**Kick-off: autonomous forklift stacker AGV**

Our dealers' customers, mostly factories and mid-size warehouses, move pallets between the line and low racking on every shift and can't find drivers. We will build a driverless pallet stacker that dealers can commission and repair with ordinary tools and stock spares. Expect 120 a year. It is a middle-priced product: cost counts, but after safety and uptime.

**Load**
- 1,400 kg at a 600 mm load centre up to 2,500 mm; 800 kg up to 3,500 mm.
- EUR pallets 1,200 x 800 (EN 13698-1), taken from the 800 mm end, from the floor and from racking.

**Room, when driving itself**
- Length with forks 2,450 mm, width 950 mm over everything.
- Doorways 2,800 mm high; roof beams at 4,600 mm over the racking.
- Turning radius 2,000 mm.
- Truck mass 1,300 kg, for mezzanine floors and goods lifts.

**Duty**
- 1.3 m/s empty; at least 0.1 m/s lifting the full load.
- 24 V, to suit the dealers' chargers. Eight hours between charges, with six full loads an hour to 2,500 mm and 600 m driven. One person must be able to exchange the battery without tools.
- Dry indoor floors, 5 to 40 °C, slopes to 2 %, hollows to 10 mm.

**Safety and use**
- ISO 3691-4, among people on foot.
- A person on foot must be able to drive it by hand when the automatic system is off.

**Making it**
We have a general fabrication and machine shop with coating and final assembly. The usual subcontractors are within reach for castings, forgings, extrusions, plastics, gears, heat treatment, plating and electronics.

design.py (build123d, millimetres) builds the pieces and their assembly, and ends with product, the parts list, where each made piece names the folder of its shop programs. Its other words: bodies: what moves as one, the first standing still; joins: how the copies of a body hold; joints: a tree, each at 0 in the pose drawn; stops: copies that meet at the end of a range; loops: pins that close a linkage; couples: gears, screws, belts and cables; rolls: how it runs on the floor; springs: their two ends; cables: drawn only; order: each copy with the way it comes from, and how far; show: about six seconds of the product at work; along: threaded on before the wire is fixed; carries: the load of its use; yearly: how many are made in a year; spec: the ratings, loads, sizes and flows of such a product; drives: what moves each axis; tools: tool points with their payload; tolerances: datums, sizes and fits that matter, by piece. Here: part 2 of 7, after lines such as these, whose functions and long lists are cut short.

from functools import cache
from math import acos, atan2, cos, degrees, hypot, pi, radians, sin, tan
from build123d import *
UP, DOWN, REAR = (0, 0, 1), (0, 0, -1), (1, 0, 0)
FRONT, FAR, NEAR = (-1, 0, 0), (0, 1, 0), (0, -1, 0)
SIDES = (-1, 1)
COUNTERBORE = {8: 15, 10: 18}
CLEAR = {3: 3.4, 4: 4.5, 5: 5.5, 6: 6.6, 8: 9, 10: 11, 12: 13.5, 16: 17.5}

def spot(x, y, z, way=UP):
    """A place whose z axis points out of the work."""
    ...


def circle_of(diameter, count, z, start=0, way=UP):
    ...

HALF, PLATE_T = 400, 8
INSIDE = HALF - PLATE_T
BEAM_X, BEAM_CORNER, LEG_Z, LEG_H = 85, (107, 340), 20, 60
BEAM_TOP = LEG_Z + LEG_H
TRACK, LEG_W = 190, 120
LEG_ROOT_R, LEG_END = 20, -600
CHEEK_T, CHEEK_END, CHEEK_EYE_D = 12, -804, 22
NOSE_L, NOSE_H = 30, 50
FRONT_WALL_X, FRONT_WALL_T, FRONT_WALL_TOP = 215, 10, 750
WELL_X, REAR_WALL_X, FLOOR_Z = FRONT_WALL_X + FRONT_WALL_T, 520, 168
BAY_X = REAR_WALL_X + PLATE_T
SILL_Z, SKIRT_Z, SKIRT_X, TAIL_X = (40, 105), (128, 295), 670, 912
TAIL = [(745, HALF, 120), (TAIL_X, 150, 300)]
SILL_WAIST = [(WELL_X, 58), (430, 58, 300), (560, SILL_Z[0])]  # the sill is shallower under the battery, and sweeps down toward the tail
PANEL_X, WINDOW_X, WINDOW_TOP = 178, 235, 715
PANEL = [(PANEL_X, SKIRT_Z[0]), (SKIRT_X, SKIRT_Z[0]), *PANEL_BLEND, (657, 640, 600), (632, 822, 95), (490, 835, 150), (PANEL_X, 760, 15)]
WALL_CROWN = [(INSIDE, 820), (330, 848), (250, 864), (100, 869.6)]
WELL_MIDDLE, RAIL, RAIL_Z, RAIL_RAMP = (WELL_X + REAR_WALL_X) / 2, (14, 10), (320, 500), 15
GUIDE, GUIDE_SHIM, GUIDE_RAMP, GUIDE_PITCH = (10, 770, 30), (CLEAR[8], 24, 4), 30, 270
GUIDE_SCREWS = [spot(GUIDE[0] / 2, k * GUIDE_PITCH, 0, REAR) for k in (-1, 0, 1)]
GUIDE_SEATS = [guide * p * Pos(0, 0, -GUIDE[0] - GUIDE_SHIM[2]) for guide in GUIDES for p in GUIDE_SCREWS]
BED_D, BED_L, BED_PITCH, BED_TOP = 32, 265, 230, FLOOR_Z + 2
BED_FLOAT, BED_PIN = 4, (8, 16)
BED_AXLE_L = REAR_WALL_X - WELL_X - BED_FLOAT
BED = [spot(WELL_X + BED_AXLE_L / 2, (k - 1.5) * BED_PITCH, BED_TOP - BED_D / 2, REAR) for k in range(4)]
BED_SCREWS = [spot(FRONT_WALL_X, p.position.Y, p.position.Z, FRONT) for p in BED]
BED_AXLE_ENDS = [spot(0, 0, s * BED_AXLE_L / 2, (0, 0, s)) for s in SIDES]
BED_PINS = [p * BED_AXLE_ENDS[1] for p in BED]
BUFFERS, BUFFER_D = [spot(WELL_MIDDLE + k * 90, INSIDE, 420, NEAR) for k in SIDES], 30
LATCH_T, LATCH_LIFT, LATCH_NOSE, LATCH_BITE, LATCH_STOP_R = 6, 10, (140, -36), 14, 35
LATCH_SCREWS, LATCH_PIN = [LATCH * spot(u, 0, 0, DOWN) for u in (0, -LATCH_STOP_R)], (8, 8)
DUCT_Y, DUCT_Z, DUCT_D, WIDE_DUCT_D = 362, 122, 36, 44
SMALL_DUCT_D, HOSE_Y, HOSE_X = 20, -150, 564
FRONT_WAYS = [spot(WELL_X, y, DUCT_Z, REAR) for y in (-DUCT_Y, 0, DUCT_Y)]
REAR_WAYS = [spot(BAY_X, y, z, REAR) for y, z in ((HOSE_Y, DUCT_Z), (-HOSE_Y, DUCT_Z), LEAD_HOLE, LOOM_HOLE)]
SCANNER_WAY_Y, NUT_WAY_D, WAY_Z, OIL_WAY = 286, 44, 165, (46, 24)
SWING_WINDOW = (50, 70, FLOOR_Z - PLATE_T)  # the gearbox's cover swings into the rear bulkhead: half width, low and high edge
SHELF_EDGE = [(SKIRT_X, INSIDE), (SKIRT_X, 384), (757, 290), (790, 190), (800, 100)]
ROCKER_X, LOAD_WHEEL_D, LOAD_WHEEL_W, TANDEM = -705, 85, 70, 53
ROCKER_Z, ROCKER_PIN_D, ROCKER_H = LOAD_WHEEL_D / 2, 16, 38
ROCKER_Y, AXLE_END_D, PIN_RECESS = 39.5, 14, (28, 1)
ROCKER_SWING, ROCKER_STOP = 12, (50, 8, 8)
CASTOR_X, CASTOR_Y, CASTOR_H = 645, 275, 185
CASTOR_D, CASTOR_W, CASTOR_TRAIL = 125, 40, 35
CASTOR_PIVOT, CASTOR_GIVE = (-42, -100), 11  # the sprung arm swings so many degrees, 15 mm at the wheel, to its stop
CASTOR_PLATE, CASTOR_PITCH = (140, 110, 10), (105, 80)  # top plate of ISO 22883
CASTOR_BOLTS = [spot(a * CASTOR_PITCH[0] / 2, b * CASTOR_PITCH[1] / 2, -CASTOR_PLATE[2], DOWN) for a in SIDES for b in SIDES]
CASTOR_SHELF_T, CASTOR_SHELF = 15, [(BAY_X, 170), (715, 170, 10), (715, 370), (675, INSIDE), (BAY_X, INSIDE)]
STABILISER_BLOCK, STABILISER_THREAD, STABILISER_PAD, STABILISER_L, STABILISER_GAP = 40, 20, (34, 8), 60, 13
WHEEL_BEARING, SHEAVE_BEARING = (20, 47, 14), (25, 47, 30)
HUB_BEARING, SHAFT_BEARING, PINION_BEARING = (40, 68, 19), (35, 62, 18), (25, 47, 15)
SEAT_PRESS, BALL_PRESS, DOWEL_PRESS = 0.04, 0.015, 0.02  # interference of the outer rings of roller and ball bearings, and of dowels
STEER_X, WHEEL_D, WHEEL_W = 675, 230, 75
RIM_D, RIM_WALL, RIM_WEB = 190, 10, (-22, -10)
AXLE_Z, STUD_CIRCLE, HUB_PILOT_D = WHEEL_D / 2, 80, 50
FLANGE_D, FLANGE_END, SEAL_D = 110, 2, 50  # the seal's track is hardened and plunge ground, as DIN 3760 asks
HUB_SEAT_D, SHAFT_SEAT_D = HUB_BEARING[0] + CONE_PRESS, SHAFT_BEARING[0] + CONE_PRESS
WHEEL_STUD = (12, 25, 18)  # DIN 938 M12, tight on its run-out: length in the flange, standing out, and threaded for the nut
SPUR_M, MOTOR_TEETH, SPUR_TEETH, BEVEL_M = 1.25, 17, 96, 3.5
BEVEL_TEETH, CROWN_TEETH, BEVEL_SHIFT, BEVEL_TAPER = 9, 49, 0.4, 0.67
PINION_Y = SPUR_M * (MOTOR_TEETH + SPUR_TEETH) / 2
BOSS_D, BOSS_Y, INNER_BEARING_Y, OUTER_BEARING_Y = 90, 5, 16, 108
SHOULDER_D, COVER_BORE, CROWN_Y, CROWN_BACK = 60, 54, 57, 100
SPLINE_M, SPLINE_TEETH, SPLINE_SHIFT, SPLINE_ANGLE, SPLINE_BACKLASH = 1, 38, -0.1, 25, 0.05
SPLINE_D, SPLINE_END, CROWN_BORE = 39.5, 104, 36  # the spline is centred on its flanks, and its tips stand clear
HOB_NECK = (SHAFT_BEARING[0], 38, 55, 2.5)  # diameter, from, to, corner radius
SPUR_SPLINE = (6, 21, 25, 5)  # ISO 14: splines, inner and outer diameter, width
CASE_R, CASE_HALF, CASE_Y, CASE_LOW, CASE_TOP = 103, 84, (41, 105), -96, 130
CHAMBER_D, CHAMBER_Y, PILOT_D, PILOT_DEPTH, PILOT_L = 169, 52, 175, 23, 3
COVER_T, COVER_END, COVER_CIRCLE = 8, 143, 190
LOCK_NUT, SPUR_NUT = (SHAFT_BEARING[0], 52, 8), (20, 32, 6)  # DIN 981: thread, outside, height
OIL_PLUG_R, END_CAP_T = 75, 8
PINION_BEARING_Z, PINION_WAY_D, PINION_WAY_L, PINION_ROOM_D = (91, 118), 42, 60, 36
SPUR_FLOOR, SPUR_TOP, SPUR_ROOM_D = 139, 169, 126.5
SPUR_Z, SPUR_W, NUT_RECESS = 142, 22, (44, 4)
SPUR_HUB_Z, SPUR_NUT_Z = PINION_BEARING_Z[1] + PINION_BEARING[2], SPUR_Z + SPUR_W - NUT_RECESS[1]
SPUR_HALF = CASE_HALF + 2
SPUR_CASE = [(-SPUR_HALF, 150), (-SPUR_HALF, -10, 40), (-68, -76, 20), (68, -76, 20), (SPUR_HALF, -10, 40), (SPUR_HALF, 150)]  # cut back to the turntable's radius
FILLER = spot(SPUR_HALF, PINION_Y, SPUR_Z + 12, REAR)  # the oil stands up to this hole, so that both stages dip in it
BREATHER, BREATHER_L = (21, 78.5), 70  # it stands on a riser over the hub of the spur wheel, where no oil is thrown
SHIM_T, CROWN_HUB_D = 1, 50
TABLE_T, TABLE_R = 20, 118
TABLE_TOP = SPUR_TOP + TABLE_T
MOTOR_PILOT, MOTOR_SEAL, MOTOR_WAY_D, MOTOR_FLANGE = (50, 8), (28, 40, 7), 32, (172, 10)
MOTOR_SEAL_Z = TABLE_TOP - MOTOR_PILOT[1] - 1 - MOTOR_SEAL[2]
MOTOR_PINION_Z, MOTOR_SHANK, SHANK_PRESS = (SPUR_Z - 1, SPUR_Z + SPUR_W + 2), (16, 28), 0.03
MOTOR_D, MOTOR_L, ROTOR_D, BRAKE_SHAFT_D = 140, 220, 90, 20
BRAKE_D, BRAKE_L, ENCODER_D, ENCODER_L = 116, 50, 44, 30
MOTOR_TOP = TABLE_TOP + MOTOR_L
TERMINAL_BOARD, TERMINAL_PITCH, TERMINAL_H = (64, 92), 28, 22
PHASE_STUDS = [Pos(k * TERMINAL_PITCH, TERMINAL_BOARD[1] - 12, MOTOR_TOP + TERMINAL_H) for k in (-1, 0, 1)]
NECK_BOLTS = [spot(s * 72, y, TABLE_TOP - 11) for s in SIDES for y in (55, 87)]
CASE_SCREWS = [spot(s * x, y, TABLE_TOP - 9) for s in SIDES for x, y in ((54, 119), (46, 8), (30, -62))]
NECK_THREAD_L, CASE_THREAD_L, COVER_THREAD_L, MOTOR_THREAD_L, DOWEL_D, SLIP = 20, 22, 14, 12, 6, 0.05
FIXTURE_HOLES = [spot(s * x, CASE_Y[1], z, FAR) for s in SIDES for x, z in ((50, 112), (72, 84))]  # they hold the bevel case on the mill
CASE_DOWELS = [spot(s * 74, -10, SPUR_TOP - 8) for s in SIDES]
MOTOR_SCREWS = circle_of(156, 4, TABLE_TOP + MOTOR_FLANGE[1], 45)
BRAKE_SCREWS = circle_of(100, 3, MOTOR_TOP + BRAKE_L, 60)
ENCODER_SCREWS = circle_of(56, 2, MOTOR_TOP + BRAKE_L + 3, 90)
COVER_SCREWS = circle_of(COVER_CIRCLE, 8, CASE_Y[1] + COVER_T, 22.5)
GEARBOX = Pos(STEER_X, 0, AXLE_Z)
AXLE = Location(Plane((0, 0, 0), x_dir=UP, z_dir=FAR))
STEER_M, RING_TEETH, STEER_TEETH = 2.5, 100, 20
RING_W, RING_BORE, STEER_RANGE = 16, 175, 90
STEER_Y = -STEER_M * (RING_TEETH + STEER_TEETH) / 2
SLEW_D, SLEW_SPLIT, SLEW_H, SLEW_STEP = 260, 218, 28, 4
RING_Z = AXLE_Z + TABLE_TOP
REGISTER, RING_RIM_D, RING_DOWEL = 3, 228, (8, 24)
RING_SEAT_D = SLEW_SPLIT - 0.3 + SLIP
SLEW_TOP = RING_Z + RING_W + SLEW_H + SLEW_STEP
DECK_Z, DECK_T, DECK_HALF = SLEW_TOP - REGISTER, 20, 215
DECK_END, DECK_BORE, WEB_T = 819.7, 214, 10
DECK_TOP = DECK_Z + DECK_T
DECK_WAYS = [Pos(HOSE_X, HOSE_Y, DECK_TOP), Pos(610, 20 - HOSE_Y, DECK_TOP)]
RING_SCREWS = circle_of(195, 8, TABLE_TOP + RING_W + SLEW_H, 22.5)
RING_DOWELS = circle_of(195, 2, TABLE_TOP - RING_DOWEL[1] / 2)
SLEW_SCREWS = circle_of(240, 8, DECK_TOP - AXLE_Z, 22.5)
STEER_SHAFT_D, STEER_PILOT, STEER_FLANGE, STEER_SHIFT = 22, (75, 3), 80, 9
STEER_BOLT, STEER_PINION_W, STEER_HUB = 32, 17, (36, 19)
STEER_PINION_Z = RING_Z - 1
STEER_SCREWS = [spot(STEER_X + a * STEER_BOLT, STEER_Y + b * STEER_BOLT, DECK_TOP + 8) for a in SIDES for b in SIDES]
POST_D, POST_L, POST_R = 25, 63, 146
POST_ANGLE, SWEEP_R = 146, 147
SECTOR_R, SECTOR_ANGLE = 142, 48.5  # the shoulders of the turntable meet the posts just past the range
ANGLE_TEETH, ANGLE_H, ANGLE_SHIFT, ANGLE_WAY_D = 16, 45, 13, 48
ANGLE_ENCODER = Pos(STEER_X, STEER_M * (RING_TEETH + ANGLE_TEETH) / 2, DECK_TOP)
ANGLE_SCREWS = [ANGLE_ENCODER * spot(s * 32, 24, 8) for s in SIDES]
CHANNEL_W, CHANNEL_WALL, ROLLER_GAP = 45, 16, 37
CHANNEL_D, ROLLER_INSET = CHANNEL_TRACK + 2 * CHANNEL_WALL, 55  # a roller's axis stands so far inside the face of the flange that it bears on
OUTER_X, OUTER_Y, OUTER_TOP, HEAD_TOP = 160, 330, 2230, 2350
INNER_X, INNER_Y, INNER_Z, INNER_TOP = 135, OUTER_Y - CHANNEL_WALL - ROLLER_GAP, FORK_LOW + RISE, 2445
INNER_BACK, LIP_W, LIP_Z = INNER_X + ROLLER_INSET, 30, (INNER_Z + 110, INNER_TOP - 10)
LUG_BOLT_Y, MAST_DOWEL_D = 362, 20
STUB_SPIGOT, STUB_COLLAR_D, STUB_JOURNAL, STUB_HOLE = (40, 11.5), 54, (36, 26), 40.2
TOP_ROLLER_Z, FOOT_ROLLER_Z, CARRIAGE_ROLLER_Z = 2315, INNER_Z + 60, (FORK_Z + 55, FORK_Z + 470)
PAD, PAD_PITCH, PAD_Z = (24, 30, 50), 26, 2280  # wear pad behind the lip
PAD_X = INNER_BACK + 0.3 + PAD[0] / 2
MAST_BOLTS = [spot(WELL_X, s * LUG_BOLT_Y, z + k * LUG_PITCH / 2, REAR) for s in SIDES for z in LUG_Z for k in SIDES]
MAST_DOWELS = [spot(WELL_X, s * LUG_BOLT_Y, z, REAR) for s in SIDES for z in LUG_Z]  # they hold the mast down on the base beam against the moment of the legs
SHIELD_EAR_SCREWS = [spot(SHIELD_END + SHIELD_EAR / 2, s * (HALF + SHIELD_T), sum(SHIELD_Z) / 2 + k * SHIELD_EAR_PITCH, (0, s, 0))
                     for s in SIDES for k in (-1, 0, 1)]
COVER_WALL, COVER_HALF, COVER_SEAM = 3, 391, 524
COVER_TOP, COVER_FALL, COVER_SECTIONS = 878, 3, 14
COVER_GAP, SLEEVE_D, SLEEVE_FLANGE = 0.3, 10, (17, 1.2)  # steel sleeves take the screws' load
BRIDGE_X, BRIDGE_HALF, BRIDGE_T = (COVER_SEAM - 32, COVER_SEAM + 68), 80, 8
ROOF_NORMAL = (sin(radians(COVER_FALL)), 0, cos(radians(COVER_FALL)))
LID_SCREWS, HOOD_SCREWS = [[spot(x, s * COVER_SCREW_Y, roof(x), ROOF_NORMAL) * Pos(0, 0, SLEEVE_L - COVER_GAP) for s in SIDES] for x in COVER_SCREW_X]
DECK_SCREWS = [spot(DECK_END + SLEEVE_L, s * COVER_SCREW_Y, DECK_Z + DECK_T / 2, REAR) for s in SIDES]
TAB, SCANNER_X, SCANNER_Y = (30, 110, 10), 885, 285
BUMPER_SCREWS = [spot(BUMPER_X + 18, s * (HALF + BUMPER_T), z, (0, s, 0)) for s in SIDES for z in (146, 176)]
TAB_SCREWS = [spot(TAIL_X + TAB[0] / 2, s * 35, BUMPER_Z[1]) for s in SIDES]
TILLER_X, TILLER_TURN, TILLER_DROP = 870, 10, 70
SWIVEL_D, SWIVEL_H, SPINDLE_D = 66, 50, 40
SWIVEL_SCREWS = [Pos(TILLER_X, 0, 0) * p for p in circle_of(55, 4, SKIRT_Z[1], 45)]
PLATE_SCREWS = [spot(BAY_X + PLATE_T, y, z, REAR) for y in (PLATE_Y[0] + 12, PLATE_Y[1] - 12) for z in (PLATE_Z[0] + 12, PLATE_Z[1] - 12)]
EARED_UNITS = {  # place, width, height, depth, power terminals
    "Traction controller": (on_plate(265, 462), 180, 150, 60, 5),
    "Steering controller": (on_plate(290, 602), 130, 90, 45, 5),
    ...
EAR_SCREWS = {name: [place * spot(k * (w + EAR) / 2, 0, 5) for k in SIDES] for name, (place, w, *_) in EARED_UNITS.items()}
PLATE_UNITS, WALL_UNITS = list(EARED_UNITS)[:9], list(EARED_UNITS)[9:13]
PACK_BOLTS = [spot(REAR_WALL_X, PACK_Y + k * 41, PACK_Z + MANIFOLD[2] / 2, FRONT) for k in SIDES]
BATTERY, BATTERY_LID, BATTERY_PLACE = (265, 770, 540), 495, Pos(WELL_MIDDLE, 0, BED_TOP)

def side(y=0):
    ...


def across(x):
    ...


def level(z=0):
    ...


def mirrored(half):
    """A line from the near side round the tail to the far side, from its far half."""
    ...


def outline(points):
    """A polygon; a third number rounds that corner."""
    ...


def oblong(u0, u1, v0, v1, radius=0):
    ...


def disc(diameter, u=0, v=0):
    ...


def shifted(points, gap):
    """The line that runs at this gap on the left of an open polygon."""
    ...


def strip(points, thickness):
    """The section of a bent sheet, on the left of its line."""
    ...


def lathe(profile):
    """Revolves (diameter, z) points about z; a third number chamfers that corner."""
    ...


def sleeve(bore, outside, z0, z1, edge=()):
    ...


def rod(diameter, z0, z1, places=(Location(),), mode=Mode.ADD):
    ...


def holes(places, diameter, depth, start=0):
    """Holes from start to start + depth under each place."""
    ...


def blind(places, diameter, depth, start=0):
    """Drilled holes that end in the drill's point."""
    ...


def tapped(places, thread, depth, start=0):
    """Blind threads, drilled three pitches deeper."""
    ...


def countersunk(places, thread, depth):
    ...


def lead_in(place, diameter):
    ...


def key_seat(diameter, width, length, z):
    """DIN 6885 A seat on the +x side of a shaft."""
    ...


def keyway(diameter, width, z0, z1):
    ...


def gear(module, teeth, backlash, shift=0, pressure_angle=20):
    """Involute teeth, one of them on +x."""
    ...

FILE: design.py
@cache
def make_leg_cheek():
    shape = [(LEG_END, BEAM_TOP), (CHEEK_END + 25, BEAM_TOP, 20), (CHEEK_END, LEG_Z + NOSE_H + 2), (CHEEK_END, LEG_Z + 2), (CHEEK_END + 25, LEG_Z),
             (LEG_END, LEG_Z)]
    with BuildPart() as cheek:
        extrude(side() * outline(shape), CHEEK_T / 2, both=True)
        holes([spot(ROCKER_X, CHEEK_T / 2, ROCKER_Z, FAR)], ROCKER_PIN_D + 0.1, CHEEK_T)
        holes([spot(ROCKER_X, s * CHEEK_T / 2, ROCKER_Z, (0, s, 0)) for s in SIDES], *PIN_RECESS)
        holes([spot(ROCKER_X - TANDEM, CHEEK_T / 2, ROCKER_Z, FAR)], CHEEK_EYE_D, CHEEK_T)
        holes([spot(ROCKER_X, 0, BEAM_TOP)], 6, BEAM_TOP - ROCKER_Z)
    return cheek.part


@cache
def make_rocker_stop():
    with BuildPart() as stop:
        Box(*ROCKER_STOP)
    return stop.part


@cache
def make_leg_nose():
    with BuildPart() as nose:
        extrude(outline(mirrored([(0, LEG_W / 2), (-NOSE_L, LEG_W / 2 - 22, 15)])), NOSE_H)
    return nose.part


def side_panel():
    extrude(side() * outline(PANEL), PLATE_T / 2, both=True)
    for screws_in, thread in ((BUMPER_SCREWS[:2], 8), (SHIELD_EAR_SCREWS[:3], 5)):
        holes([spot(p.position.X, PLATE_T / 2, p.position.Z, FAR) for p in screws_in], thread, PLATE_T)


@cache
def make_near_panel():
    with BuildPart() as panel:
        side_panel()
        extrude(side() * oblong(WINDOW_X, REAR_WALL_X, FLOOR_Z, WINDOW_TOP, 2), PLATE_T, both=True, mode=Mode.SUBTRACT)
    return panel.part


@cache
def make_far_panel():
    back = Pos(0, PLATE_T / 2 - HALF, 0)
    with BuildPart() as panel:  # closed: it is the battery's end stop, and carries its plug and the charging contacts
        side_panel()
        holes([back * p for p in EAR_SCREWS["Charging contacts"] + EAR_SCREWS["Battery plug"]], 5, PLATE_T, 5)
        holes([back * p for p in BUFFERS], 6, PLATE_T)
        holes([back * EARED_UNITS["Charging contacts"][0] * Pos(0, 18, 0)], 26, PLATE_T)
    return panel.part


@cache
def make_front_bulkhead():
    with BuildPart() as wall:
        extrude(across(FRONT_WALL_X) * oblong(-INSIDE, INSIDE, BEAM_TOP, FRONT_WALL_TOP), FRONT_WALL_T)
        holes(MAST_BOLTS, CLEAR[16], FRONT_WALL_T)
        holes(MAST_DOWELS, MAST_DOWEL_D - DOWEL_PRESS, FRONT_WALL_T)
        holes(FRONT_WAYS, DUCT_D, FRONT_WALL_T)
        holes(BED_SCREWS, CLEAR[6], FRONT_WALL_T)
        holes(GUIDE_SEATS, 8, FRONT_WALL_T)
    return wall.part


@cache
def make_rear_bulkhead():
    shape = [(-INSIDE, SILL_Z[0]), (INSIDE, SILL_Z[0]), *WALL_CROWN, *[(-y, z) for y, z in WALL_CROWN[::-1]]]
    with BuildPart() as wall:
        extrude(across(REAR_WALL_X) * outline(shape), PLATE_T)
        extrude(across(REAR_WALL_X) * oblong(-SWING_WINDOW[0], *SWING_WINDOW, 10), PLATE_T, mode=Mode.SUBTRACT)
        holes(REAR_WAYS, WIDE_DUCT_D, PLATE_T)
        holes(PACK_BOLTS, CLEAR[10], PLATE_T)
        holes(PLATE_SCREWS, 6, PLATE_T, PLATE_T)
        holes([p for name in WALL_UNITS for p in EAR_SCREWS[name]], 5, PLATE_T, 5)
        rod(BED_PIN[0] + 0.4, 0, BED_PIN[1], BED_PINS, Mode.SUBTRACT)
        holes(LATCH_SCREWS, 6, PLATE_T)
    return wall.part


@cache
def make_battery_floor():
    with BuildPart() as floor:
        extrude(level(FLOOR_Z - PLATE_T) * oblong(WELL_X, REAR_WALL_X, -INSIDE, INSIDE), PLATE_T)
        with BuildSketch(level(FLOOR_Z)):
            with Locations(*[(p.position.X, p.position.Y) for p in BED]):
                RectangleRounded(BED_L + 6, BED_D + 2, 2)
        extrude(amount=-PLATE_T, mode=Mode.SUBTRACT)
    return floor.part


@cache
def make_battery_rail():
    width, thickness = RAIL
    with BuildPart() as rail:
        extrude(outline([(0, -INSIDE), (width, width / tan(radians(RAIL_RAMP)) - INSIDE), (width, INSIDE), (0, INSIDE)]), thickness / 2, both=True)
    return rail.part


@cache
def make_battery_guide():
    thickness, length, height = GUIDE
    end, ramp = length / 2, thickness / tan(radians(GUIDE_RAMP))
    with BuildPart() as guide:
        extrude(outline([(-thickness / 2, -end), (thickness / 2, ramp - end), (thickness / 2, end), (-thickness / 2, end)]), height / 2, both=True)
        countersunk(GUIDE_SCREWS, 8, thickness)
    return guide.part


@cache
def make_bed_roller():
    with BuildPart() as roller:
        sleeve(12.2, BED_D, -BED_L / 2, BED_L / 2, [1.5])
    return roller.part


@cache
def make_bed_axle():
    with BuildPart() as axle:
        rod(12, -BED_AXLE_L / 2, BED_AXLE_L / 2)
        holes(BED_AXLE_ENDS, 6, 15)
    return axle.part


@cache
def make_battery_buffer():
    height = INSIDE - BATTERY[1] / 2
    with BuildPart() as buffer:
        lathe([(0, -PLATE_T), (6, -PLATE_T, 0.6), (6, 0), (BUFFER_D, 0), (BUFFER_D, height, 2), (0, height)])
    return buffer.part


@cache
def make_battery_latch():
    (reach, drop), pin = LATCH_NOSE, LATCH_PIN[0] + 0.3
    with BuildPart() as latch:
        with BuildSketch(level(-1)):
            add(outline([(-64, -4, 3), (-48, -11, 10), (10, -11), (reach, drop, 1), (reach + 2, drop + 16, 3), (10, 18, 20), (-50, 18, 10), (-64, 10, 3)]))
            Circle(pin / 2, mode=Mode.SUBTRACT)
            ends = [Vector(-LATCH_STOP_R, 0).rotate(Axis.Z, -angle) for angle in (0, LATCH_LIFT)]
            SlotCenterPoint((ends[0] + ends[1]) / 2, ends[0], pin, mode=Mode.SUBTRACT)
        extrude(amount=-LATCH_T)
    return latch.part


@cache
def make_shoulder_screw(diameter, length):
    with BuildPart() as screw:
        lathe([(0, -9.5), (6, -9.5, 0.6), (6, 0), (diameter, 0), (diameter, length), (13, length), (13, length + 5.5, 0.6), (0, length + 5.5)])
        extrude(level(length + 5.5) * hexagon(4), -3.3, mode=Mode.SUBTRACT)
    return screw.part


@cache
def make_sill():
    with BuildPart() as sill:
        extrude(level(SILL_Z[0]) * strip(mirrored([(WELL_X, HALF), *TAIL]), PLATE_T), SILL_Z[1] - SILL_Z[0])
        extrude(side() * outline([(WELL_X, SILL_Z[0]), *SILL_WAIST[::-1]]), HALF, both=True, mode=Mode.SUBTRACT)
    return sill.part


@cache
def make_stabiliser_block():
    with BuildPart() as block:
        Box(STABILISER_BLOCK, STABILISER_BLOCK, STABILISER_BLOCK, align=(Align.CENTER, Align.CENTER, Align.MIN))
        holes([Pos(0, 0, STABILISER_BLOCK)], STABILISER_THREAD, STABILISER_BLOCK)
    return block.part


@cache
def make_stabiliser():
    pad, height = STABILISER_PAD
    with BuildPart() as foot:
        lathe([(0, 0), (pad, 0, 3), (pad, height), (STABILISER_THREAD, height), (STABILISER_THREAD, height + STABILISER_L, 1.5), (0, height + STABILISER_L)])
        extrude(oblong(-pad, pad, -15, 15), height + STABILISER_L, mode=Mode.INTERSECT)  # flats for a spanner
    return foot.part


def skirt_way(s):
    (x0, y0, _), (x1, y1, _) = TAIL
    return spot(x0 + (x1 - x0) * (y0 - SCANNER_WAY_Y) / (y0 - y1), s * SCANNER_WAY_Y, WAY_Z, (y0 - y1, s * (x1 - x0), 0))


@cache
def make_rear_skirt():
    with BuildPart() as skirt:
        extrude(level(SKIRT_Z[0]) * strip(mirrored([(SKIRT_X, HALF), *TAIL]), PLATE_T), SKIRT_Z[1] - SKIRT_Z[0])
        holes([skirt_way(s) for s in SIDES], SMALL_DUCT_D, 3 * PLATE_T, -PLATE_T)
        holes([spot(TAIL_X, 0, WAY_Z, REAR)], NUT_WAY_D, PLATE_T)  # a socket reaches the wheel nuts here
        holes([spot(TAIL_X, OIL_WAY[0], AXLE_Z + FILLER.position.Z, REAR)], OIL_WAY[1], PLATE_T)  # and a key the gearbox's filler plug, with the wheel steered a little
    return skirt.part


@cache
def make_tiller_shelf():
    rim = shifted(mirrored([(SKIRT_X, HALF), *TAIL]), PLATE_T)
    with BuildPart() as shelf:
        with BuildSketch(level(SKIRT_Z[1] - PLATE_T)):
            add(outline([*rim, *mirrored(SHELF_EDGE[1:])[::-1]]))
            add([disc(2 * SWEEP_R, STEER_X), disc(SPINDLE_D + 2, TILLER_X)], mode=Mode.SUBTRACT)
        extrude(amount=PLATE_T)
        countersunk(SWIVEL_SCREWS, 5, PLATE_T)
    return shelf.part


@cache
def make_castor_shelf():
    with BuildPart() as shelf:
        extrude(outline(CASTOR_SHELF), CASTOR_SHELF_T / 2, both=True)
        holes([Pos(CASTOR_X, CASTOR_Y, -CASTOR_SHELF_T / 2) * p for p in CASTOR_BOLTS], 10, CASTOR_SHELF_T, CASTOR_PLATE[2])
    return shelf.part


@cache
def make_deck_web():
    low, end = CASTOR_H + CASTOR_SHELF_T, CASTOR_SHELF[1][0]
    with BuildPart() as web:
        extrude(side() * outline([(BAY_X, low), (end - 10, low), (end + 40, DECK_Z - 30), (end + 40, DECK_Z), (BAY_X, DECK_Z)]), WEB_T / 2, both=True)
    return web.part


@cache
def make_deck():
    top = Pos(0, 0, DECK_TOP)
    with BuildPart() as deck:
        extrude(level(DECK_Z) * outline(mirrored([(BAY_X, DECK_HALF), (DECK_END - 50, DECK_HALF, 20), (DECK_END, BRIDGE_HALF + 3, 20)])), DECK_T)
        holes([top * Pos(STEER_X, 0)], DECK_BORE, DECK_T)
        holes([spot(STEER_X, 0, DECK_Z, DOWN)], SLEW_D + 2 * SLIP, REGISTER)
        holes([top * Pos(STEER_X, STEER_Y)], STEER_PILOT[0] + SLIP, DECK_T)
        holes(DECK_WAYS, DUCT_D, DECK_T)
        holes([GEARBOX * p for p in SLEW_SCREWS], CLEAR[8], DECK_T)
        holes(STEER_SCREWS + ANGLE_SCREWS, 6, DECK_T, 8)
        holes([ANGLE_ENCODER * Pos(0, ANGLE_SHIFT)], ANGLE_WAY_D, DECK_T)
        tapped(DECK_SCREWS, 6, 12, DECK_SCREWS[0].position.X - DECK_END)
    return deck.part


@cache
def make_stop_post():
    with BuildPart() as post:
        rod(POST_D, 0, POST_L)
    return post.part


@cache
def make_cover_bridge():
    with BuildPart() as bridge:
        extrude(Plane((COVER_SEAM, 0, COVER_TOP - COVER_GAP), x_dir=(ROOF_NORMAL[2], 0, -ROOF_NORMAL[0]),
                      z_dir=ROOF_NORMAL) * oblong(BRIDGE_X[0] - COVER_SEAM, BRIDGE_X[1] - COVER_SEAM, -BRIDGE_HALF, BRIDGE_HALF, 8), -BRIDGE_T)
        holes(LID_SCREWS + HOOD_SCREWS, 6, 2 * BRIDGE_T)
    return bridge.part


@cache
def make_bumper_tab():
    with BuildPart() as tab:
        Box(*TAB, align=(Align.CENTER, Align.CENTER, Align.MAX))
        holes([Pos(0, p.position.Y) for p in TAB_SCREWS], 8, TAB[2])
    return tab.part


# Load wheels and castors

@cache
def make_rocker():
    with BuildPart() as rocker:
        with BuildSketch():
            SlotCenterToCenter(2 * TANDEM, ROCKER_H)
        extrude(amount=PLATE_T / 2, both=True)
        holes([Pos(0, 0, PLATE_T / 2)], ROCKER_PIN_D + 0.1, PLATE_T)
        holes([Pos(s * TANDEM, 0, PLATE_T / 2) for s in SIDES], AXLE_END_D, PLATE_T)
    return rocker.part


@cache
def make_rocker_pin():
    with BuildPart() as pin:
        lathe([(0, -LEG_W / 2), (ROCKER_PIN_D, -LEG_W / 2, 1), (ROCKER_PIN_D, LEG_W / 2, 1), (0, LEG_W / 2)])
    return pin.part


@cache
def make_load_axle():
    end, d, tip = ROCKER_Y + PLATE_T - 0.5, WHEEL_BEARING[0], AXLE_END_D - 0.05
    with BuildPart() as axle:
        lathe([(0, -end), (tip, -end, 0.8), (tip, -ROCKER_Y), (d, -ROCKER_Y, 0.8), (d, ROCKER_Y, 0.8), (tip, ROCKER_Y), (tip, end, 0.8), (0, end)])
    return axle.part


@cache
def make_axle_spacer():
    with BuildPart() as spacer:
        sleeve(WHEEL_BEARING[0] + 0.3, 27, LOAD_WHEEL_W / 2, ROCKER_Y, [0.5])
    return spacer.part


@cache
def make_load_wheel():
    seat, width, half = WHEEL_BEARING[1] - BALL_PRESS, WHEEL_BEARING[2], LOAD_WHEEL_W / 2
    with BuildPart() as wheel:
        lathe([(seat, -half), (LOAD_WHEEL_D, -half, 3), (LOAD_WHEEL_D, half, 3), (seat, half), (seat, half - width), (seat - 5, half - width),
               (seat - 5, width - half), (seat, width - half)])
    return wheel.part


@cache
def make_castor_plate():
    length, width, thickness = CASTOR_PLATE
    with BuildPart() as plate:
        extrude(oblong(-length / 2, length / 2, -width / 2, width / 2, 10), -thickness)
        rod(70, -thickness, -20)
        holes(CASTOR_BOLTS, CLEAR[10], thickness)
    return plate.part


CASTOR_AXLE_AT, CASTOR_ROOM = (CASTOR_TRAIL, CASTOR_D / 2 - CASTOR_H), CASTOR_W / 2 + 8


@cache
def make_castor_fork():
    (x, z), (trail, axle), crown = CASTOR_PIVOT, CASTOR_AXLE_AT, -20.2
    start = degrees(atan2(axle - z, trail - x))
    with BuildPart() as fork:
        with BuildSketch(side()):
            add(outline([(-38, crown), (38, crown), (trail + 24, axle - 16, 14), (x - 14, z - 18, 12), (x - 14, -70)]))
            SlotArc(Pos(x, z) * Edge.make_circle(hypot(trail - x, axle - z), start_angle=start, end_angle=start + CASTOR_GIVE), 14.2, mode=Mode.SUBTRACT)
        extrude(amount=CASTOR_ROOM + 6, both=True)
        extrude(across(-60) * oblong(-CASTOR_ROOM, CASTOR_ROOM, axle - 30, -41), 160, mode=Mode.SUBTRACT)
        rod(12, -CASTOR_ROOM, CASTOR_ROOM, [spot(x, 0, z, FAR)])
        rod(28, -85, -35, [Pos(-48, 0)])  # spring pot
    return fork.part


@cache
def make_castor_arm():
    middle = (Vector(CASTOR_PIVOT) + Vector(CASTOR_AXLE_AT)) / 2
    with BuildPart() as arm:
        with BuildSketch(side(CASTOR_ROOM - 0.2), side(5.8 - CASTOR_ROOM)):
            SlotCenterPoint(tuple(middle)[:2], CASTOR_PIVOT, 26)
            add(disc(12.2, *CASTOR_PIVOT), mode=Mode.SUBTRACT)
        extrude(amount=5.6)
        rod(14, -CASTOR_ROOM - 6, CASTOR_ROOM + 6, [spot(CASTOR_AXLE_AT[0], 0, CASTOR_AXLE_AT[1], FAR)])
    return arm.part


@cache
def make_castor_wheel():
    with BuildPart() as wheel:
        lathe([(14.2, -CASTOR_W / 2), (CASTOR_D, -CASTOR_W / 2, 4), (CASTOR_D, CASTOR_W / 2, 4), (14.2, CASTOR_W / 2)])
    return wheel.part


# Drive and steering
# A shim behind each bevel gear sets the mesh; the spacers are then faced to suit, and set the taper bearings
# The flat joints of the gearbox take a liquid gasket

def case_outline(top):
    with BuildSketch() as sketch:
        Circle(CASE_R)
        Rectangle(2 * CASE_HALF, top, align=(Align.CENTER, Align.MIN))
        fillet(sketch.vertices().filter_by(lambda corner: 0 < corner.Y < top - 1), 15)
        add(oblong(-CASE_R, CASE_R, -CASE_R, CASE_LOW), mode=Mode.SUBTRACT)
    return sketch.sketch


def bevel_body(stock=0):
    """The outside of the bevel case as it leaves the sand, with this much stock on the faces that are machined."""
    face, top = CASE_Y[1] + stock, CASE_TOP + stock
    with BuildPart() as casting:
        extrude(side(face) * case_outline(top + 1.2), face - CASE_Y[0], taper=1)
        extrude(side(CASE_Y[0]) * disc(BOSS_D), CASE_Y[0] - BOSS_Y + stock, taper=2)
        fillet(casting.edges().filter_by(GeomType.CIRCLE).filter_by(lambda e: abs(e.radius - BOSS_D / 2) < 0.01), 3)
    return casting.part


def bevel_chamber(stock=0):
    face = CASE_Y[1] + stock
    with BuildPart() as chamber:
        extrude(side(face) * disc(CHAMBER_D + 2 * stock * tan(radians(2))), face - CHAMBER_Y, taper=2)
        fillet(chamber.faces().sort_by(Axis.Y)[0].edges(), 4)
    return chamber.part


@cache
def make_bevel_case():
    face, neck = spot(0, CASE_Y[1], 0, FAR), spot(0, PINION_Y, CASE_TOP)
    with BuildPart() as case:
        add(bevel_body())
        add(bevel_chamber(), mode=Mode.SUBTRACT)
        split(bisect_by=level(CASE_TOP), keep=Keep.BOTTOM)
        holes([face], PILOT_D, PILOT_DEPTH)
        holes([face], SHOULDER_D, CASE_Y[1])
        holes([spot(0, BOSS_Y, 0, NEAR)], HUB_BEARING[1] - SEAT_PRESS, INNER_BEARING_Y + HUB_BEARING[2] - BOSS_Y)
        holes([neck], PINION_WAY_D, PINION_WAY_L)
        holes([neck], PINION_BEARING[1] - SEAT_PRESS, CASE_TOP - PINION_BEARING_Z[0])
        lead_in(spot(0, BOSS_Y, 0, NEAR), HUB_BEARING[1] - SEAT_PRESS)
        lead_in(neck, PINION_BEARING[1] - SEAT_PRESS)
        tapped(NECK_BOLTS, 10, NECK_THREAD_L, NECK_BOLTS[0].position.Z - CASE_TOP)
        tapped([AXLE * p for p in COVER_SCREWS], 6, COVER_THREAD_L, COVER_T)
        holes(FIXTURE_HOLES, CLEAR[6], CASE_Y[1])
    return case.part


def bearing_cover_profile():
    face, seat, pilot = CASE_Y[1], SHAFT_BEARING[1] - SEAT_PRESS, PILOT_D - 0.12
    return [(COVER_BORE, face - PILOT_L), (pilot, face - PILOT_L, 1), (pilot, face), (2 * CASE_R, face), (2 * CASE_R, face + COVER_T, 2.5), (80, face + COVER_T),
            (80, COVER_END, 1), (seat, COVER_END, 1), (seat, OUTER_BEARING_Y), (COVER_BORE, OUTER_BEARING_Y)]


@cache
def make_bearing_cover():
    with BuildPart() as cover:
        lathe(bearing_cover_profile())
        extrude(oblong(-CASE_R, CASE_LOW, -CASE_R, CASE_R), COVER_END, mode=Mode.SUBTRACT)  # flat toward the floor
        holes(COVER_SCREWS, CLEAR[6], COVER_T)
        holes([Pos(-OIL_PLUG_R, 0, CASE_Y[1] + COVER_T)], 10, COVER_T + PILOT_L)
    return cover.part


# Keys: shaft, width, length, place
BRAKE_KEY, STEER_KEY = (BRAKE_SHAFT_D, 6, 18, MOTOR_TOP + 12), (STEER_SHAFT_D, 6, 32, 18)
LOCK_NUT_Y = OUTER_BEARING_Y + SHAFT_BEARING[2]
SPUR_BACKLASH, STEER_BACKLASH = 0.1, 0.12


def cut_teeth(module, teeth, backlash, z0, z1, *form):
    extrude(level(z0) * Face(disc(module * (teeth + 4)).wire(), [gear(module, teeth, backlash, *form).wire()]), z1 - z0, mode=Mode.SUBTRACT)


def wheel_shaft_profile():
    seat, d, pilot, end, step = HUB_SEAT_D, LOCK_NUT[0], HUB_PILOT_D - 0.05, LOCK_NUT_Y + LOCK_NUT[2], sum(HOB_NECK[1:3]) / 2
    return [(0, RIM_WEB[0] + 2), (pilot, RIM_WEB[0] + 2, 1), (pilot, RIM_WEB[1]), (FLANGE_D, RIM_WEB[1], 1), (FLANGE_D, FLANGE_END, 1), (SEAL_D, FLANGE_END),
            (SEAL_D, INNER_BEARING_Y, 1), (seat, INNER_BEARING_Y), (seat, step), (SPLINE_D, step + 2), (SPLINE_D, SPLINE_END, 1), (SHAFT_SEAT_D, SPLINE_END),
            (SHAFT_SEAT_D, LOCK_NUT_Y - 3), (d - 2.5, LOCK_NUT_Y - 3), (d - 2.5, LOCK_NUT_Y), (d, LOCK_NUT_Y), (d, end, 1), (0, end)]


@cache
def make_wheel_shaft():
    neck, start, end, corner = HOB_NECK
    with BuildPart() as shaft:
        lathe(wheel_shaft_profile())
        revolve(Plane.XZ * oblong(neck / 2, SEAL_D, start, end, corner), Axis.Z, mode=Mode.SUBTRACT)
        cut_teeth(SPLINE_M, SPLINE_TEETH, SPLINE_BACKLASH, end - corner, SPLINE_END, SPLINE_SHIFT, SPLINE_ANGLE)
        holes(circle_of(STUD_CIRCLE, 5, RIM_WEB[1], way=DOWN), 12, FLANGE_END - RIM_WEB[1])
    return shaft.part

@cache
def make_wheel_stud():
    inside, outside, _ = WHEEL_STUD
    with BuildPart() as bolt:
        lathe([(0, -inside), (12, -inside, 0.6), (12, outside, 0.6), (0, outside)])
    return bolt.part


@cache
def make_crown_spacer():
    with BuildPart() as spacer:
        sleeve(HUB_BEARING[0] + 0.3, 48, INNER_BEARING_Y + HUB_BEARING[2], CROWN_Y, [0.5])
    return spacer.part


PINION_SPACER_Z = (PINION_BEARING_Z[0] + PINION_BEARING[2], PINION_BEARING_Z[1])


@cache
def make_pinion_spacer():
    with BuildPart() as spacer:
        sleeve(PINION_BEARING[0] + 0.3, 31, *PINION_SPACER_Z, [0.5])
    return spacer.part


@cache
def make_cup_spacer():
    with BuildPart() as spacer:  # the pinion's bearings stand back to back on it
        sleeve(PINION_WAY_D - 1, PINION_BEARING[1] - 0.2, *PINION_SPACER_Z, [0.5])
    return spacer.part


@cache
def make_crown_wheel():  # spiral teeth drawn straight
    outer, pitch_z, slope = BEVEL_M * CROWN_TEETH / 2, BEVEL_M * BEVEL_TEETH / 2, tan(radians(20))
    half = BEVEL_M * (pi / 4 - BEVEL_SHIFT * slope) - 0.2
    tip, root = (1 - BEVEL_SHIFT) * BEVEL_M, (1.25 + BEVEL_SHIFT) * BEVEL_M
    tooth = [(s * (half + slope * h), pitch_z + h) for s, h in ((-1, -tip), (1, -tip), (1, root + 1), (-1, root + 1))]
    with BuildPart() as one:
        loft([across(k * outer) * outline([(k * u, PINION_Y + k * v) for u, v in tooth]) for k in (BEVEL_TAPER, 0.995)], ruled=True)
    inner, floor, web, end = 2 * BEVEL_TAPER * outer - 2, pitch_z + root, CROWN_BACK - 12, OUTER_BEARING_Y - SHIM_T
    with BuildPart() as wheel:
        lathe([(CROWN_BORE, CROWN_Y), (56, CROWN_Y), (56, web), (inner - 6, web), (inner, PINION_Y + floor * inner / 2 / outer),
               (2 * outer, PINION_Y + floor), (2 * outer, CROWN_BACK), (CROWN_HUB_D, CROWN_BACK), (CROWN_HUB_D, end), (CROWN_BORE, end)])
        with PolarLocations(0, CROWN_TEETH, 180 / CROWN_TEETH):
            add(one.part)
        extrude(level(CROWN_Y) * gear(SPLINE_M, SPLINE_TEETH, 0, SPLINE_SHIFT, SPLINE_ANGLE), end - CROWN_Y, mode=Mode.SUBTRACT)
    return wheel.part


def spur_spline_hole():
    """The outline of the broach."""
    count, inner, outer, width = SPUR_SPLINE
    foot, top, half = inner / 2 - 1, outer / 2 + 0.1, width / 2 + 0.02
    return [tuple(Vector(u, v).rotate(Axis.Z, k * 360 / count))[:2] for k in range(count) for u, v in ((foot, -half), (top, -half), (top, half), (foot, half))]


@cache
def make_bevel_pinion():
    outer, d, shoulder = BEVEL_M * CROWN_TEETH / 2, PINION_BEARING[0], PINION_BEARING_Z[0] - SHIM_T
    (count, core, _, width), thread_z, end = SPUR_SPLINE, SPUR_NUT_Z - 1, SPUR_NUT_Z + SPUR_NUT[2] + 1
    with BuildPart() as pinion:
        loft([level(k * outer) * Rot(0, 0, 90) * gear(k * BEVEL_M, BEVEL_TEETH, k * 0.15, BEVEL_SHIFT) for k in (BEVEL_TAPER, 1)], ruled=True)
        lathe([(0, outer), (31, outer, 1), (31, shoulder), (d, shoulder), (d, SPUR_HUB_Z), (core - 0.02, SPUR_HUB_Z), (core - 0.02, thread_z),
               (SPUR_NUT[0], thread_z), (SPUR_NUT[0], end, 1), (0, end)])
        with BuildSketch(level(SPUR_HUB_Z)):
            with PolarLocations(core / 2, count):
                Rectangle(d - core + 1, width)
            Circle(d / 2, mode=Mode.INTERSECT)
        extrude(amount=thread_z - SPUR_HUB_Z)
    return pinion.part


def spur_wheel_profile():
    bore, tip, top, recess = SPUR_SPLINE[1], SPUR_M * (SPUR_TEETH + 2), SPUR_Z + SPUR_W, NUT_RECESS[0]
    return [(bore, SPUR_HUB_Z, 0.5), (33, SPUR_HUB_Z, 1), (33, SPUR_Z), (tip, SPUR_Z), (tip, top), (recess, top, 0.5), (recess, SPUR_NUT_Z), (bore, SPUR_NUT_Z, 0.5)]


@cache
def make_spur_wheel():
    with BuildPart() as wheel:
        lathe(spur_wheel_profile())
        cut_teeth(SPUR_M, SPUR_TEETH, SPUR_BACKLASH, SPUR_Z, SPUR_Z + SPUR_W)
        extrude(level(SPUR_HUB_Z) * outline(spur_spline_hole()), SPUR_NUT_Z - SPUR_HUB_Z, mode=Mode.SUBTRACT)
    return wheel.part


def motor_pinion_profile():
    shank, tip, (z0, z1) = MOTOR_SHANK[0] + SHANK_PRESS, SPUR_M * (MOTOR_TEETH + 2), MOTOR_PINION_Z
    return [(0, z0), (tip, z0, 0.8), (tip, z1), (shank, z1), (shank, z1 + MOTOR_SHANK[1], 1), (0, z1 + MOTOR_SHANK[1])]


@cache
def make_motor_pinion():
    with BuildPart() as pinion:
        lathe(motor_pinion_profile())
        cut_teeth(SPUR_M, MOTOR_TEETH, SPUR_BACKLASH, *MOTOR_PINION_Z)
    return pinion.part


def spur_room():
    return disc(SPUR_ROOM_D, 0, PINION_Y) + disc(PINION_ROOM_D)


@cache
def make_oil_plug():
    with BuildPart() as plug:
        lathe([(0, -8), (10, -8, 0.6), (10, 0), (14, 0), (14, 3, 0.5), (0, 3)])
        extrude(level(3) * hexagon(5), -5, mode=Mode.SUBTRACT)
    return plug.part


@cache
def make_gearbox_breather():
    with BuildPart() as breather:
        lathe([(4, -8), (8, -8, 0.6), (8, 0), (10, 0), (10, BREATHER_L - 10), (4, BREATHER_L - 10)])
        extrude(level(BREATHER_L - 10) * hexagon(10), 10)
    return breather.part


@cache
def make_spur_case():
    under, height = spot(0, PINION_Y, CASE_TOP, DOWN), SPUR_TOP - CASE_TOP
    with BuildPart() as case:
        with BuildSketch(level(CASE_TOP)):
            add(outline(SPUR_CASE))
            Circle(SECTOR_R, mode=Mode.INTERSECT)
        extrude(amount=height)
        extrude(level(SPUR_FLOOR) * spur_room(), height, mode=Mode.SUBTRACT)
        holes([under], PINION_WAY_D, height)
        holes([under], PINION_BEARING[1] + SLIP, SPUR_HUB_Z - CASE_TOP)
        holes(NECK_BOLTS, CLEAR[10], height + TABLE_T)
        tapped(CASE_SCREWS, 8, CASE_THREAD_L, CASE_SCREWS[0].position.Z - SPUR_TOP)
        holes(CASE_DOWELS, DOWEL_D - DOWEL_PRESS, height, -8)
        holes([FILLER], 10, SPUR_HALF - SPUR_ROOM_D / 2 + 1)
    return case.part


@cache
def make_turntable():
    top, reach = Pos(0, 0, TABLE_TOP), SECTOR_R * tan(radians(SECTOR_ANGLE))
    with BuildPart() as table:
        with BuildSketch(level(SPUR_TOP)):
            Circle(SECTOR_R)
            add(outline([(0, 0), (reach, SECTOR_R), (-reach, SECTOR_R)]), mode=Mode.INTERSECT)
            Circle(TABLE_R)
        extrude(amount=TABLE_T)
        holes([top], MOTOR_WAY_D, TABLE_T)
        holes([top], MOTOR_SEAL[1], TABLE_TOP - MOTOR_SEAL_Z)
        holes([top], MOTOR_PILOT[0] + SLIP, MOTOR_PILOT[1] + 1)
        lead_in(top, MOTOR_PILOT[0] + SLIP)
        for places, size in ((NECK_BOLTS, 10), (CASE_SCREWS, 8)):
            holes(places, CLEAR[size], TABLE_T)
            holes(places, COUNTERBORE[size], TABLE_T, -TABLE_T)
        tapped(MOTOR_SCREWS, 6, MOTOR_THREAD_L, MOTOR_FLANGE[1])
        holes([top * Pos(*BREATHER)], 8, TABLE_T)
        for places, diameter in ((RING_SCREWS, 8), (RING_DOWELS, RING_DOWEL[0] - DOWEL_PRESS), (CASE_DOWELS, DOWEL_D + SLIP)):
            holes([top * Pos(p.position.X, p.position.Y) for p in places], diameter, TABLE_T)
    return table.part


@cache
def make_wheel_rim():
    half, inside = WHEEL_W / 2, RIM_D - 2 * RIM_WALL
    with BuildPart() as rim:
        lathe([(HUB_PILOT_D, RIM_WEB[0]), (inside, RIM_WEB[0]), (inside, -half, 1), (RIM_D, -half), (RIM_D, half), (inside, half, 1), (inside, RIM_WEB[1]),
               (HUB_PILOT_D, RIM_WEB[1], 1)])
        holes(circle_of(STUD_CIRCLE, 5, RIM_WEB[1]), CLEAR[12], RIM_WEB[1] - RIM_WEB[0])
    return rim.part


@cache
def make_drive_tyre():
    with BuildPart() as tyre:
        lathe([(RIM_D, -WHEEL_W / 2), (WHEEL_D, -WHEEL_W / 2, 4), (WHEEL_D, WHEEL_W / 2, 4), (RIM_D, WHEEL_W / 2)])
    return tyre.part


@cache
def make_traction_stator():
    (pilot, length), (inner, outer), half = MOTOR_PILOT, TERMINAL_BOARD, 1.5 * TERMINAL_PITCH
    shaft, tail = MOTOR_SEAL[0] + 0.2, BRAKE_SHAFT_D + 0.2
    with BuildPart() as stator:
        extrude(level(TABLE_TOP) * (square(MOTOR_D / 2 + 1, 0) & disc(MOTOR_FLANGE[0]) - disc(pilot)), MOTOR_FLANGE[1])
        lathe([(shaft, TABLE_TOP - length), (pilot, TABLE_TOP - length, 0.5), (pilot, TABLE_TOP), (MOTOR_D, TABLE_TOP), (MOTOR_D, MOTOR_TOP, 2),
               (tail, MOTOR_TOP), (tail, MOTOR_TOP - 30), (ROTOR_D + 1, MOTOR_TOP - 30), (ROTOR_D + 1, TABLE_TOP + 30), (shaft, TABLE_TOP + 30)])
        with Locations((0, 0, TABLE_TOP + MOTOR_L / 2)), PolarLocations(MOTOR_D / 2, 24):
            Box(8, 8, MOTOR_L - 60, mode=Mode.SUBTRACT)  # cooling grooves
        extrude(level(MOTOR_TOP) * oblong(-half, half, inner - 14, outer, 6), -20)  # terminal board
        with BuildSketch(level(MOTOR_TOP)):  # its barriers
            with Locations((0, inner + 1)):
                Rectangle(2 * half, 2)
            with Locations((0, (inner + outer) / 2)), GridLocations(TERMINAL_PITCH, 0, 2, 1):
                Rectangle(2, outer - inner)
        extrude(amount=TERMINAL_H + 2)
        rod(8, -TERMINAL_H, 0, PHASE_STUDS)
        holes(MOTOR_SCREWS, CLEAR[6], MOTOR_FLANGE[1])
        holes(BRAKE_SCREWS, 6, 14, BRAKE_L)
    return stator.part


@cache
def make_traction_rotor():
    d, tail, (bore, depth), end, top = MOTOR_SEAL[0], BRAKE_SHAFT_D, MOTOR_SHANK, MOTOR_PINION_Z[1], MOTOR_TOP + BRAKE_L + 20
    with BuildPart() as rotor:
        lathe([(0, end + depth + 3), (bore, end + depth + 3), (bore, end, 0.8), (d, end, 1.5), (d, TABLE_TOP + 30.2), (ROTOR_D, TABLE_TOP + 30.2),
               (ROTOR_D, MOTOR_TOP - 30.2), (tail, MOTOR_TOP - 30.2), (tail, MOTOR_TOP + 25, 1), (10, MOTOR_TOP + 25), (10, top, 0.5), (0, top)])
        key_seat(*BRAKE_KEY)
    return rotor.part


@cache
def make_brake_body():
    with BuildPart() as body:
        lathe([(38, MOTOR_TOP), (BRAKE_D, MOTOR_TOP), (BRAKE_D, MOTOR_TOP + BRAKE_L, 1), (38, MOTOR_TOP + BRAKE_L), (38, MOTOR_TOP + 16.2),
               (88, MOTOR_TOP + 16.2), (88, MOTOR_TOP + 5.8), (38, MOTOR_TOP + 5.8)])
        holes(BRAKE_SCREWS, CLEAR[6], BRAKE_L)
        holes(ENCODER_SCREWS, 4, 10, 3)
    return body.part


@cache
def make_brake_disc():
    bore, hub = BRAKE_SHAFT_D + 0.02, (MOTOR_TOP + 2, MOTOR_TOP + 22)
    with BuildPart() as lining:  # the disc slides on the splines of its hub, which has a set screw over the key; drawn as one
        sleeve(bore, 34, *hub)
        sleeve(bore, 86, MOTOR_TOP + 6, MOTOR_TOP + 16)
        keyway(*BRAKE_KEY[:2], *hub)
    return lining.part


@cache
def make_motor_encoder():
    z = MOTOR_TOP + BRAKE_L
    with BuildPart() as encoder:
        extrude(level(z) * oblong(-8, 8, -34, 34, 4), 3)
        rod(ENCODER_D, z, z + ENCODER_L)
        rod(10.2, z, z + 22, mode=Mode.SUBTRACT)
        holes(ENCODER_SCREWS, CLEAR[4], 3)
    return encoder.part


def ring_gear_profile():
    tip, top, seat = STEER_M * (RING_TEETH + 2), TABLE_TOP + RING_W, RING_SEAT_D
    return [(RING_BORE, TABLE_TOP, 1), (tip, TABLE_TOP), (tip, top), (RING_RIM_D, top), (RING_RIM_D, top + REGISTER), (seat, top + REGISTER, 0.5), (seat, top),
            (RING_BORE, top, 1)]


@cache
def make_ring_gear():
    with BuildPart() as ring:
        lathe(ring_gear_profile())
        cut_teeth(STEER_M, RING_TEETH, STEER_BACKLASH, TABLE_TOP, TABLE_TOP + RING_W)
        holes(RING_SCREWS, CLEAR[8], RING_W, SLEW_H)
        holes(RING_DOWELS, RING_DOWEL[0] + SLIP, RING_W, -RING_DOWEL[1] / 2 - RING_W)
    return ring.part


@cache
def make_slewing_inner():
    with BuildPart() as ring:
        sleeve(RING_BORE, SLEW_SPLIT - 0.3, TABLE_TOP + RING_W, TABLE_TOP + RING_W + SLEW_H, [1])
        holes(RING_SCREWS, CLEAR[8], SLEW_H)
    return ring.part


@cache
def make_slewing_outer():
    with BuildPart() as ring:
        sleeve(SLEW_SPLIT, SLEW_D, SLEW_TOP - AXLE_Z - SLEW_H, SLEW_TOP - AXLE_Z, [1])
        holes(SLEW_SCREWS, 8, 20, DECK_T - REGISTER)
    return ring.part


def steering_pinion_profile():
    tip, (hub, height) = STEER_M * (STEER_TEETH + 2), STEER_HUB
    return [(STEER_SHAFT_D, 0, 0.5), (tip, 0), (tip, STEER_PINION_W), (hub, STEER_PINION_W), (hub, STEER_PINION_W + height, 1),
            (STEER_SHAFT_D, STEER_PINION_W + height, 0.5)]


PINION_WASHER, PINION_END = (9, 28, 3), spot(0, 0, 0, DOWN)  # an end screw draws the pinion up against the shaft's shoulder
STEER_PINION = Pos(STEER_X, STEER_Y, STEER_PINION_Z) * Rot(0, 0, 90 + 180 / STEER_TEETH)


@cache
def make_steering_pinion():
    with BuildPart() as pinion:
        lathe(steering_pinion_profile())
        cut_teeth(STEER_M, STEER_TEETH, STEER_BACKLASH, 0, STEER_PINION_W)
        keyway(*STEER_KEY[:2], 0, STEER_PINION_W + STEER_HUB[1])
    return pinion.part


@cache
def make_steering_motor():
    half, (pilot, length), bore = STEER_FLANGE / 2, STEER_PILOT, STEER_SHAFT_D + 4.2
    with BuildPart() as motor:
        extrude(oblong(-half, half, -half, half, 6), 8)
        lathe([(0, -length), (pilot, -length, 0.8), (pilot, 4), (70, 4), (70, 95), (76, 95), (76, 215, 3), (58, 215), (58, 245, 3), (0, 245)])
        rod(bore, -length, 30, mode=Mode.SUBTRACT)
        holes([Pos(a * STEER_BOLT, b * STEER_BOLT, 8) for a in SIDES for b in SIDES], CLEAR[6], 8)
    return motor.part


@cache
def make_steering_shaft():
    shoulder, top = STEER_PINION_W + STEER_HUB[1], DECK_TOP - STEER_PINION_Z + 29.8
    with BuildPart() as shaft:
        lathe([(0, 0.5), (STEER_SHAFT_D, 0.5, 0.5), (STEER_SHAFT_D, shoulder), (STEER_SHAFT_D + 4, shoulder), (STEER_SHAFT_D + 4, top), (0, top)])
        key_seat(*STEER_KEY)
        holes([PINION_END], 8, 20)
    return shaft.part


@cache
def make_steering_encoder():
    with BuildPart() as encoder:
        extrude(oblong(-40, 40, -18, 42, 6), 8)
        lathe([(0, 8), (58, 8), (58, ANGLE_H, 2), (0, ANGLE_H)])
        rod(10.2, 0, 20, mode=Mode.SUBTRACT)
        holes([ANGLE_ENCODER.inverse() * p for p in ANGLE_SCREWS], CLEAR[6], 8)
    return encoder.part


@cache
def make_encoder_pinion():
    low = RING_Z + 3 - DECK_TOP
    with BuildPart() as pinion:
        extrude(level(low) * Rot(0, 0, 270 + 180 / ANGLE_TEETH) * gear(STEER_M, ANGLE_TEETH, STEER_BACKLASH), 10)
        rod(10, low, 19.8)
    return pinion.part


# Mast

def channel(x, web_y):
    """The mast profile, open toward -y."""
    x0, x1, tips, floor = x + ROLLER_INSET - CHANNEL_D, x + ROLLER_INSET, web_y - CHANNEL_W, web_y - CHANNEL_WALL
    return outline([(x0, tips), (x0 + CHANNEL_WALL, tips), (x0 + CHANNEL_WALL, floor), (x1 - CHANNEL_WALL, floor), (x1 - CHANNEL_WALL, tips), (x1, tips),
                    (x1, web_y), (x0, web_y)])


@cache
def make_outer_upright():
    with BuildPart() as upright:
        extrude(channel(0, 0), (OUTER_TOP - BEAM_TOP) / 2, both=True)
    return upright.part


FOOT_STUB, FOOT_STUB_DEPTH = spot(OUTER_X - INNER_X, 0, FOOT_ROLLER_Z - INNER_Z, FAR), CHANNEL_WALL + 0.5


@cache
def make_far_inner_upright():
    with BuildPart() as upright:
        extrude(channel(0, 0), INNER_TOP - INNER_Z)
        blind([FOOT_STUB], STUB_HOLE, FOOT_STUB_DEPTH)  # the stub is also plug welded from inside, beside the track of the side rollers
    return upright.part


@cache
def make_near_inner_upright():
    with BuildPart() as upright:
        add(mirror(make_far_inner_upright(), Plane.XZ, mode=Mode.PRIVATE))
    return upright.part


@cache
def make_mast_lip():
    with BuildPart() as lip:
        Box(CHANNEL_WALL, LIP_W, LIP_Z[1] - LIP_Z[0])
    return lip.part


PAD_SCREWS = [spot(PAD_X, s * OUTER_Y, PAD_Z + k * PAD_PITCH / 2, (0, s, 0)) for s in SIDES for k in SIDES]
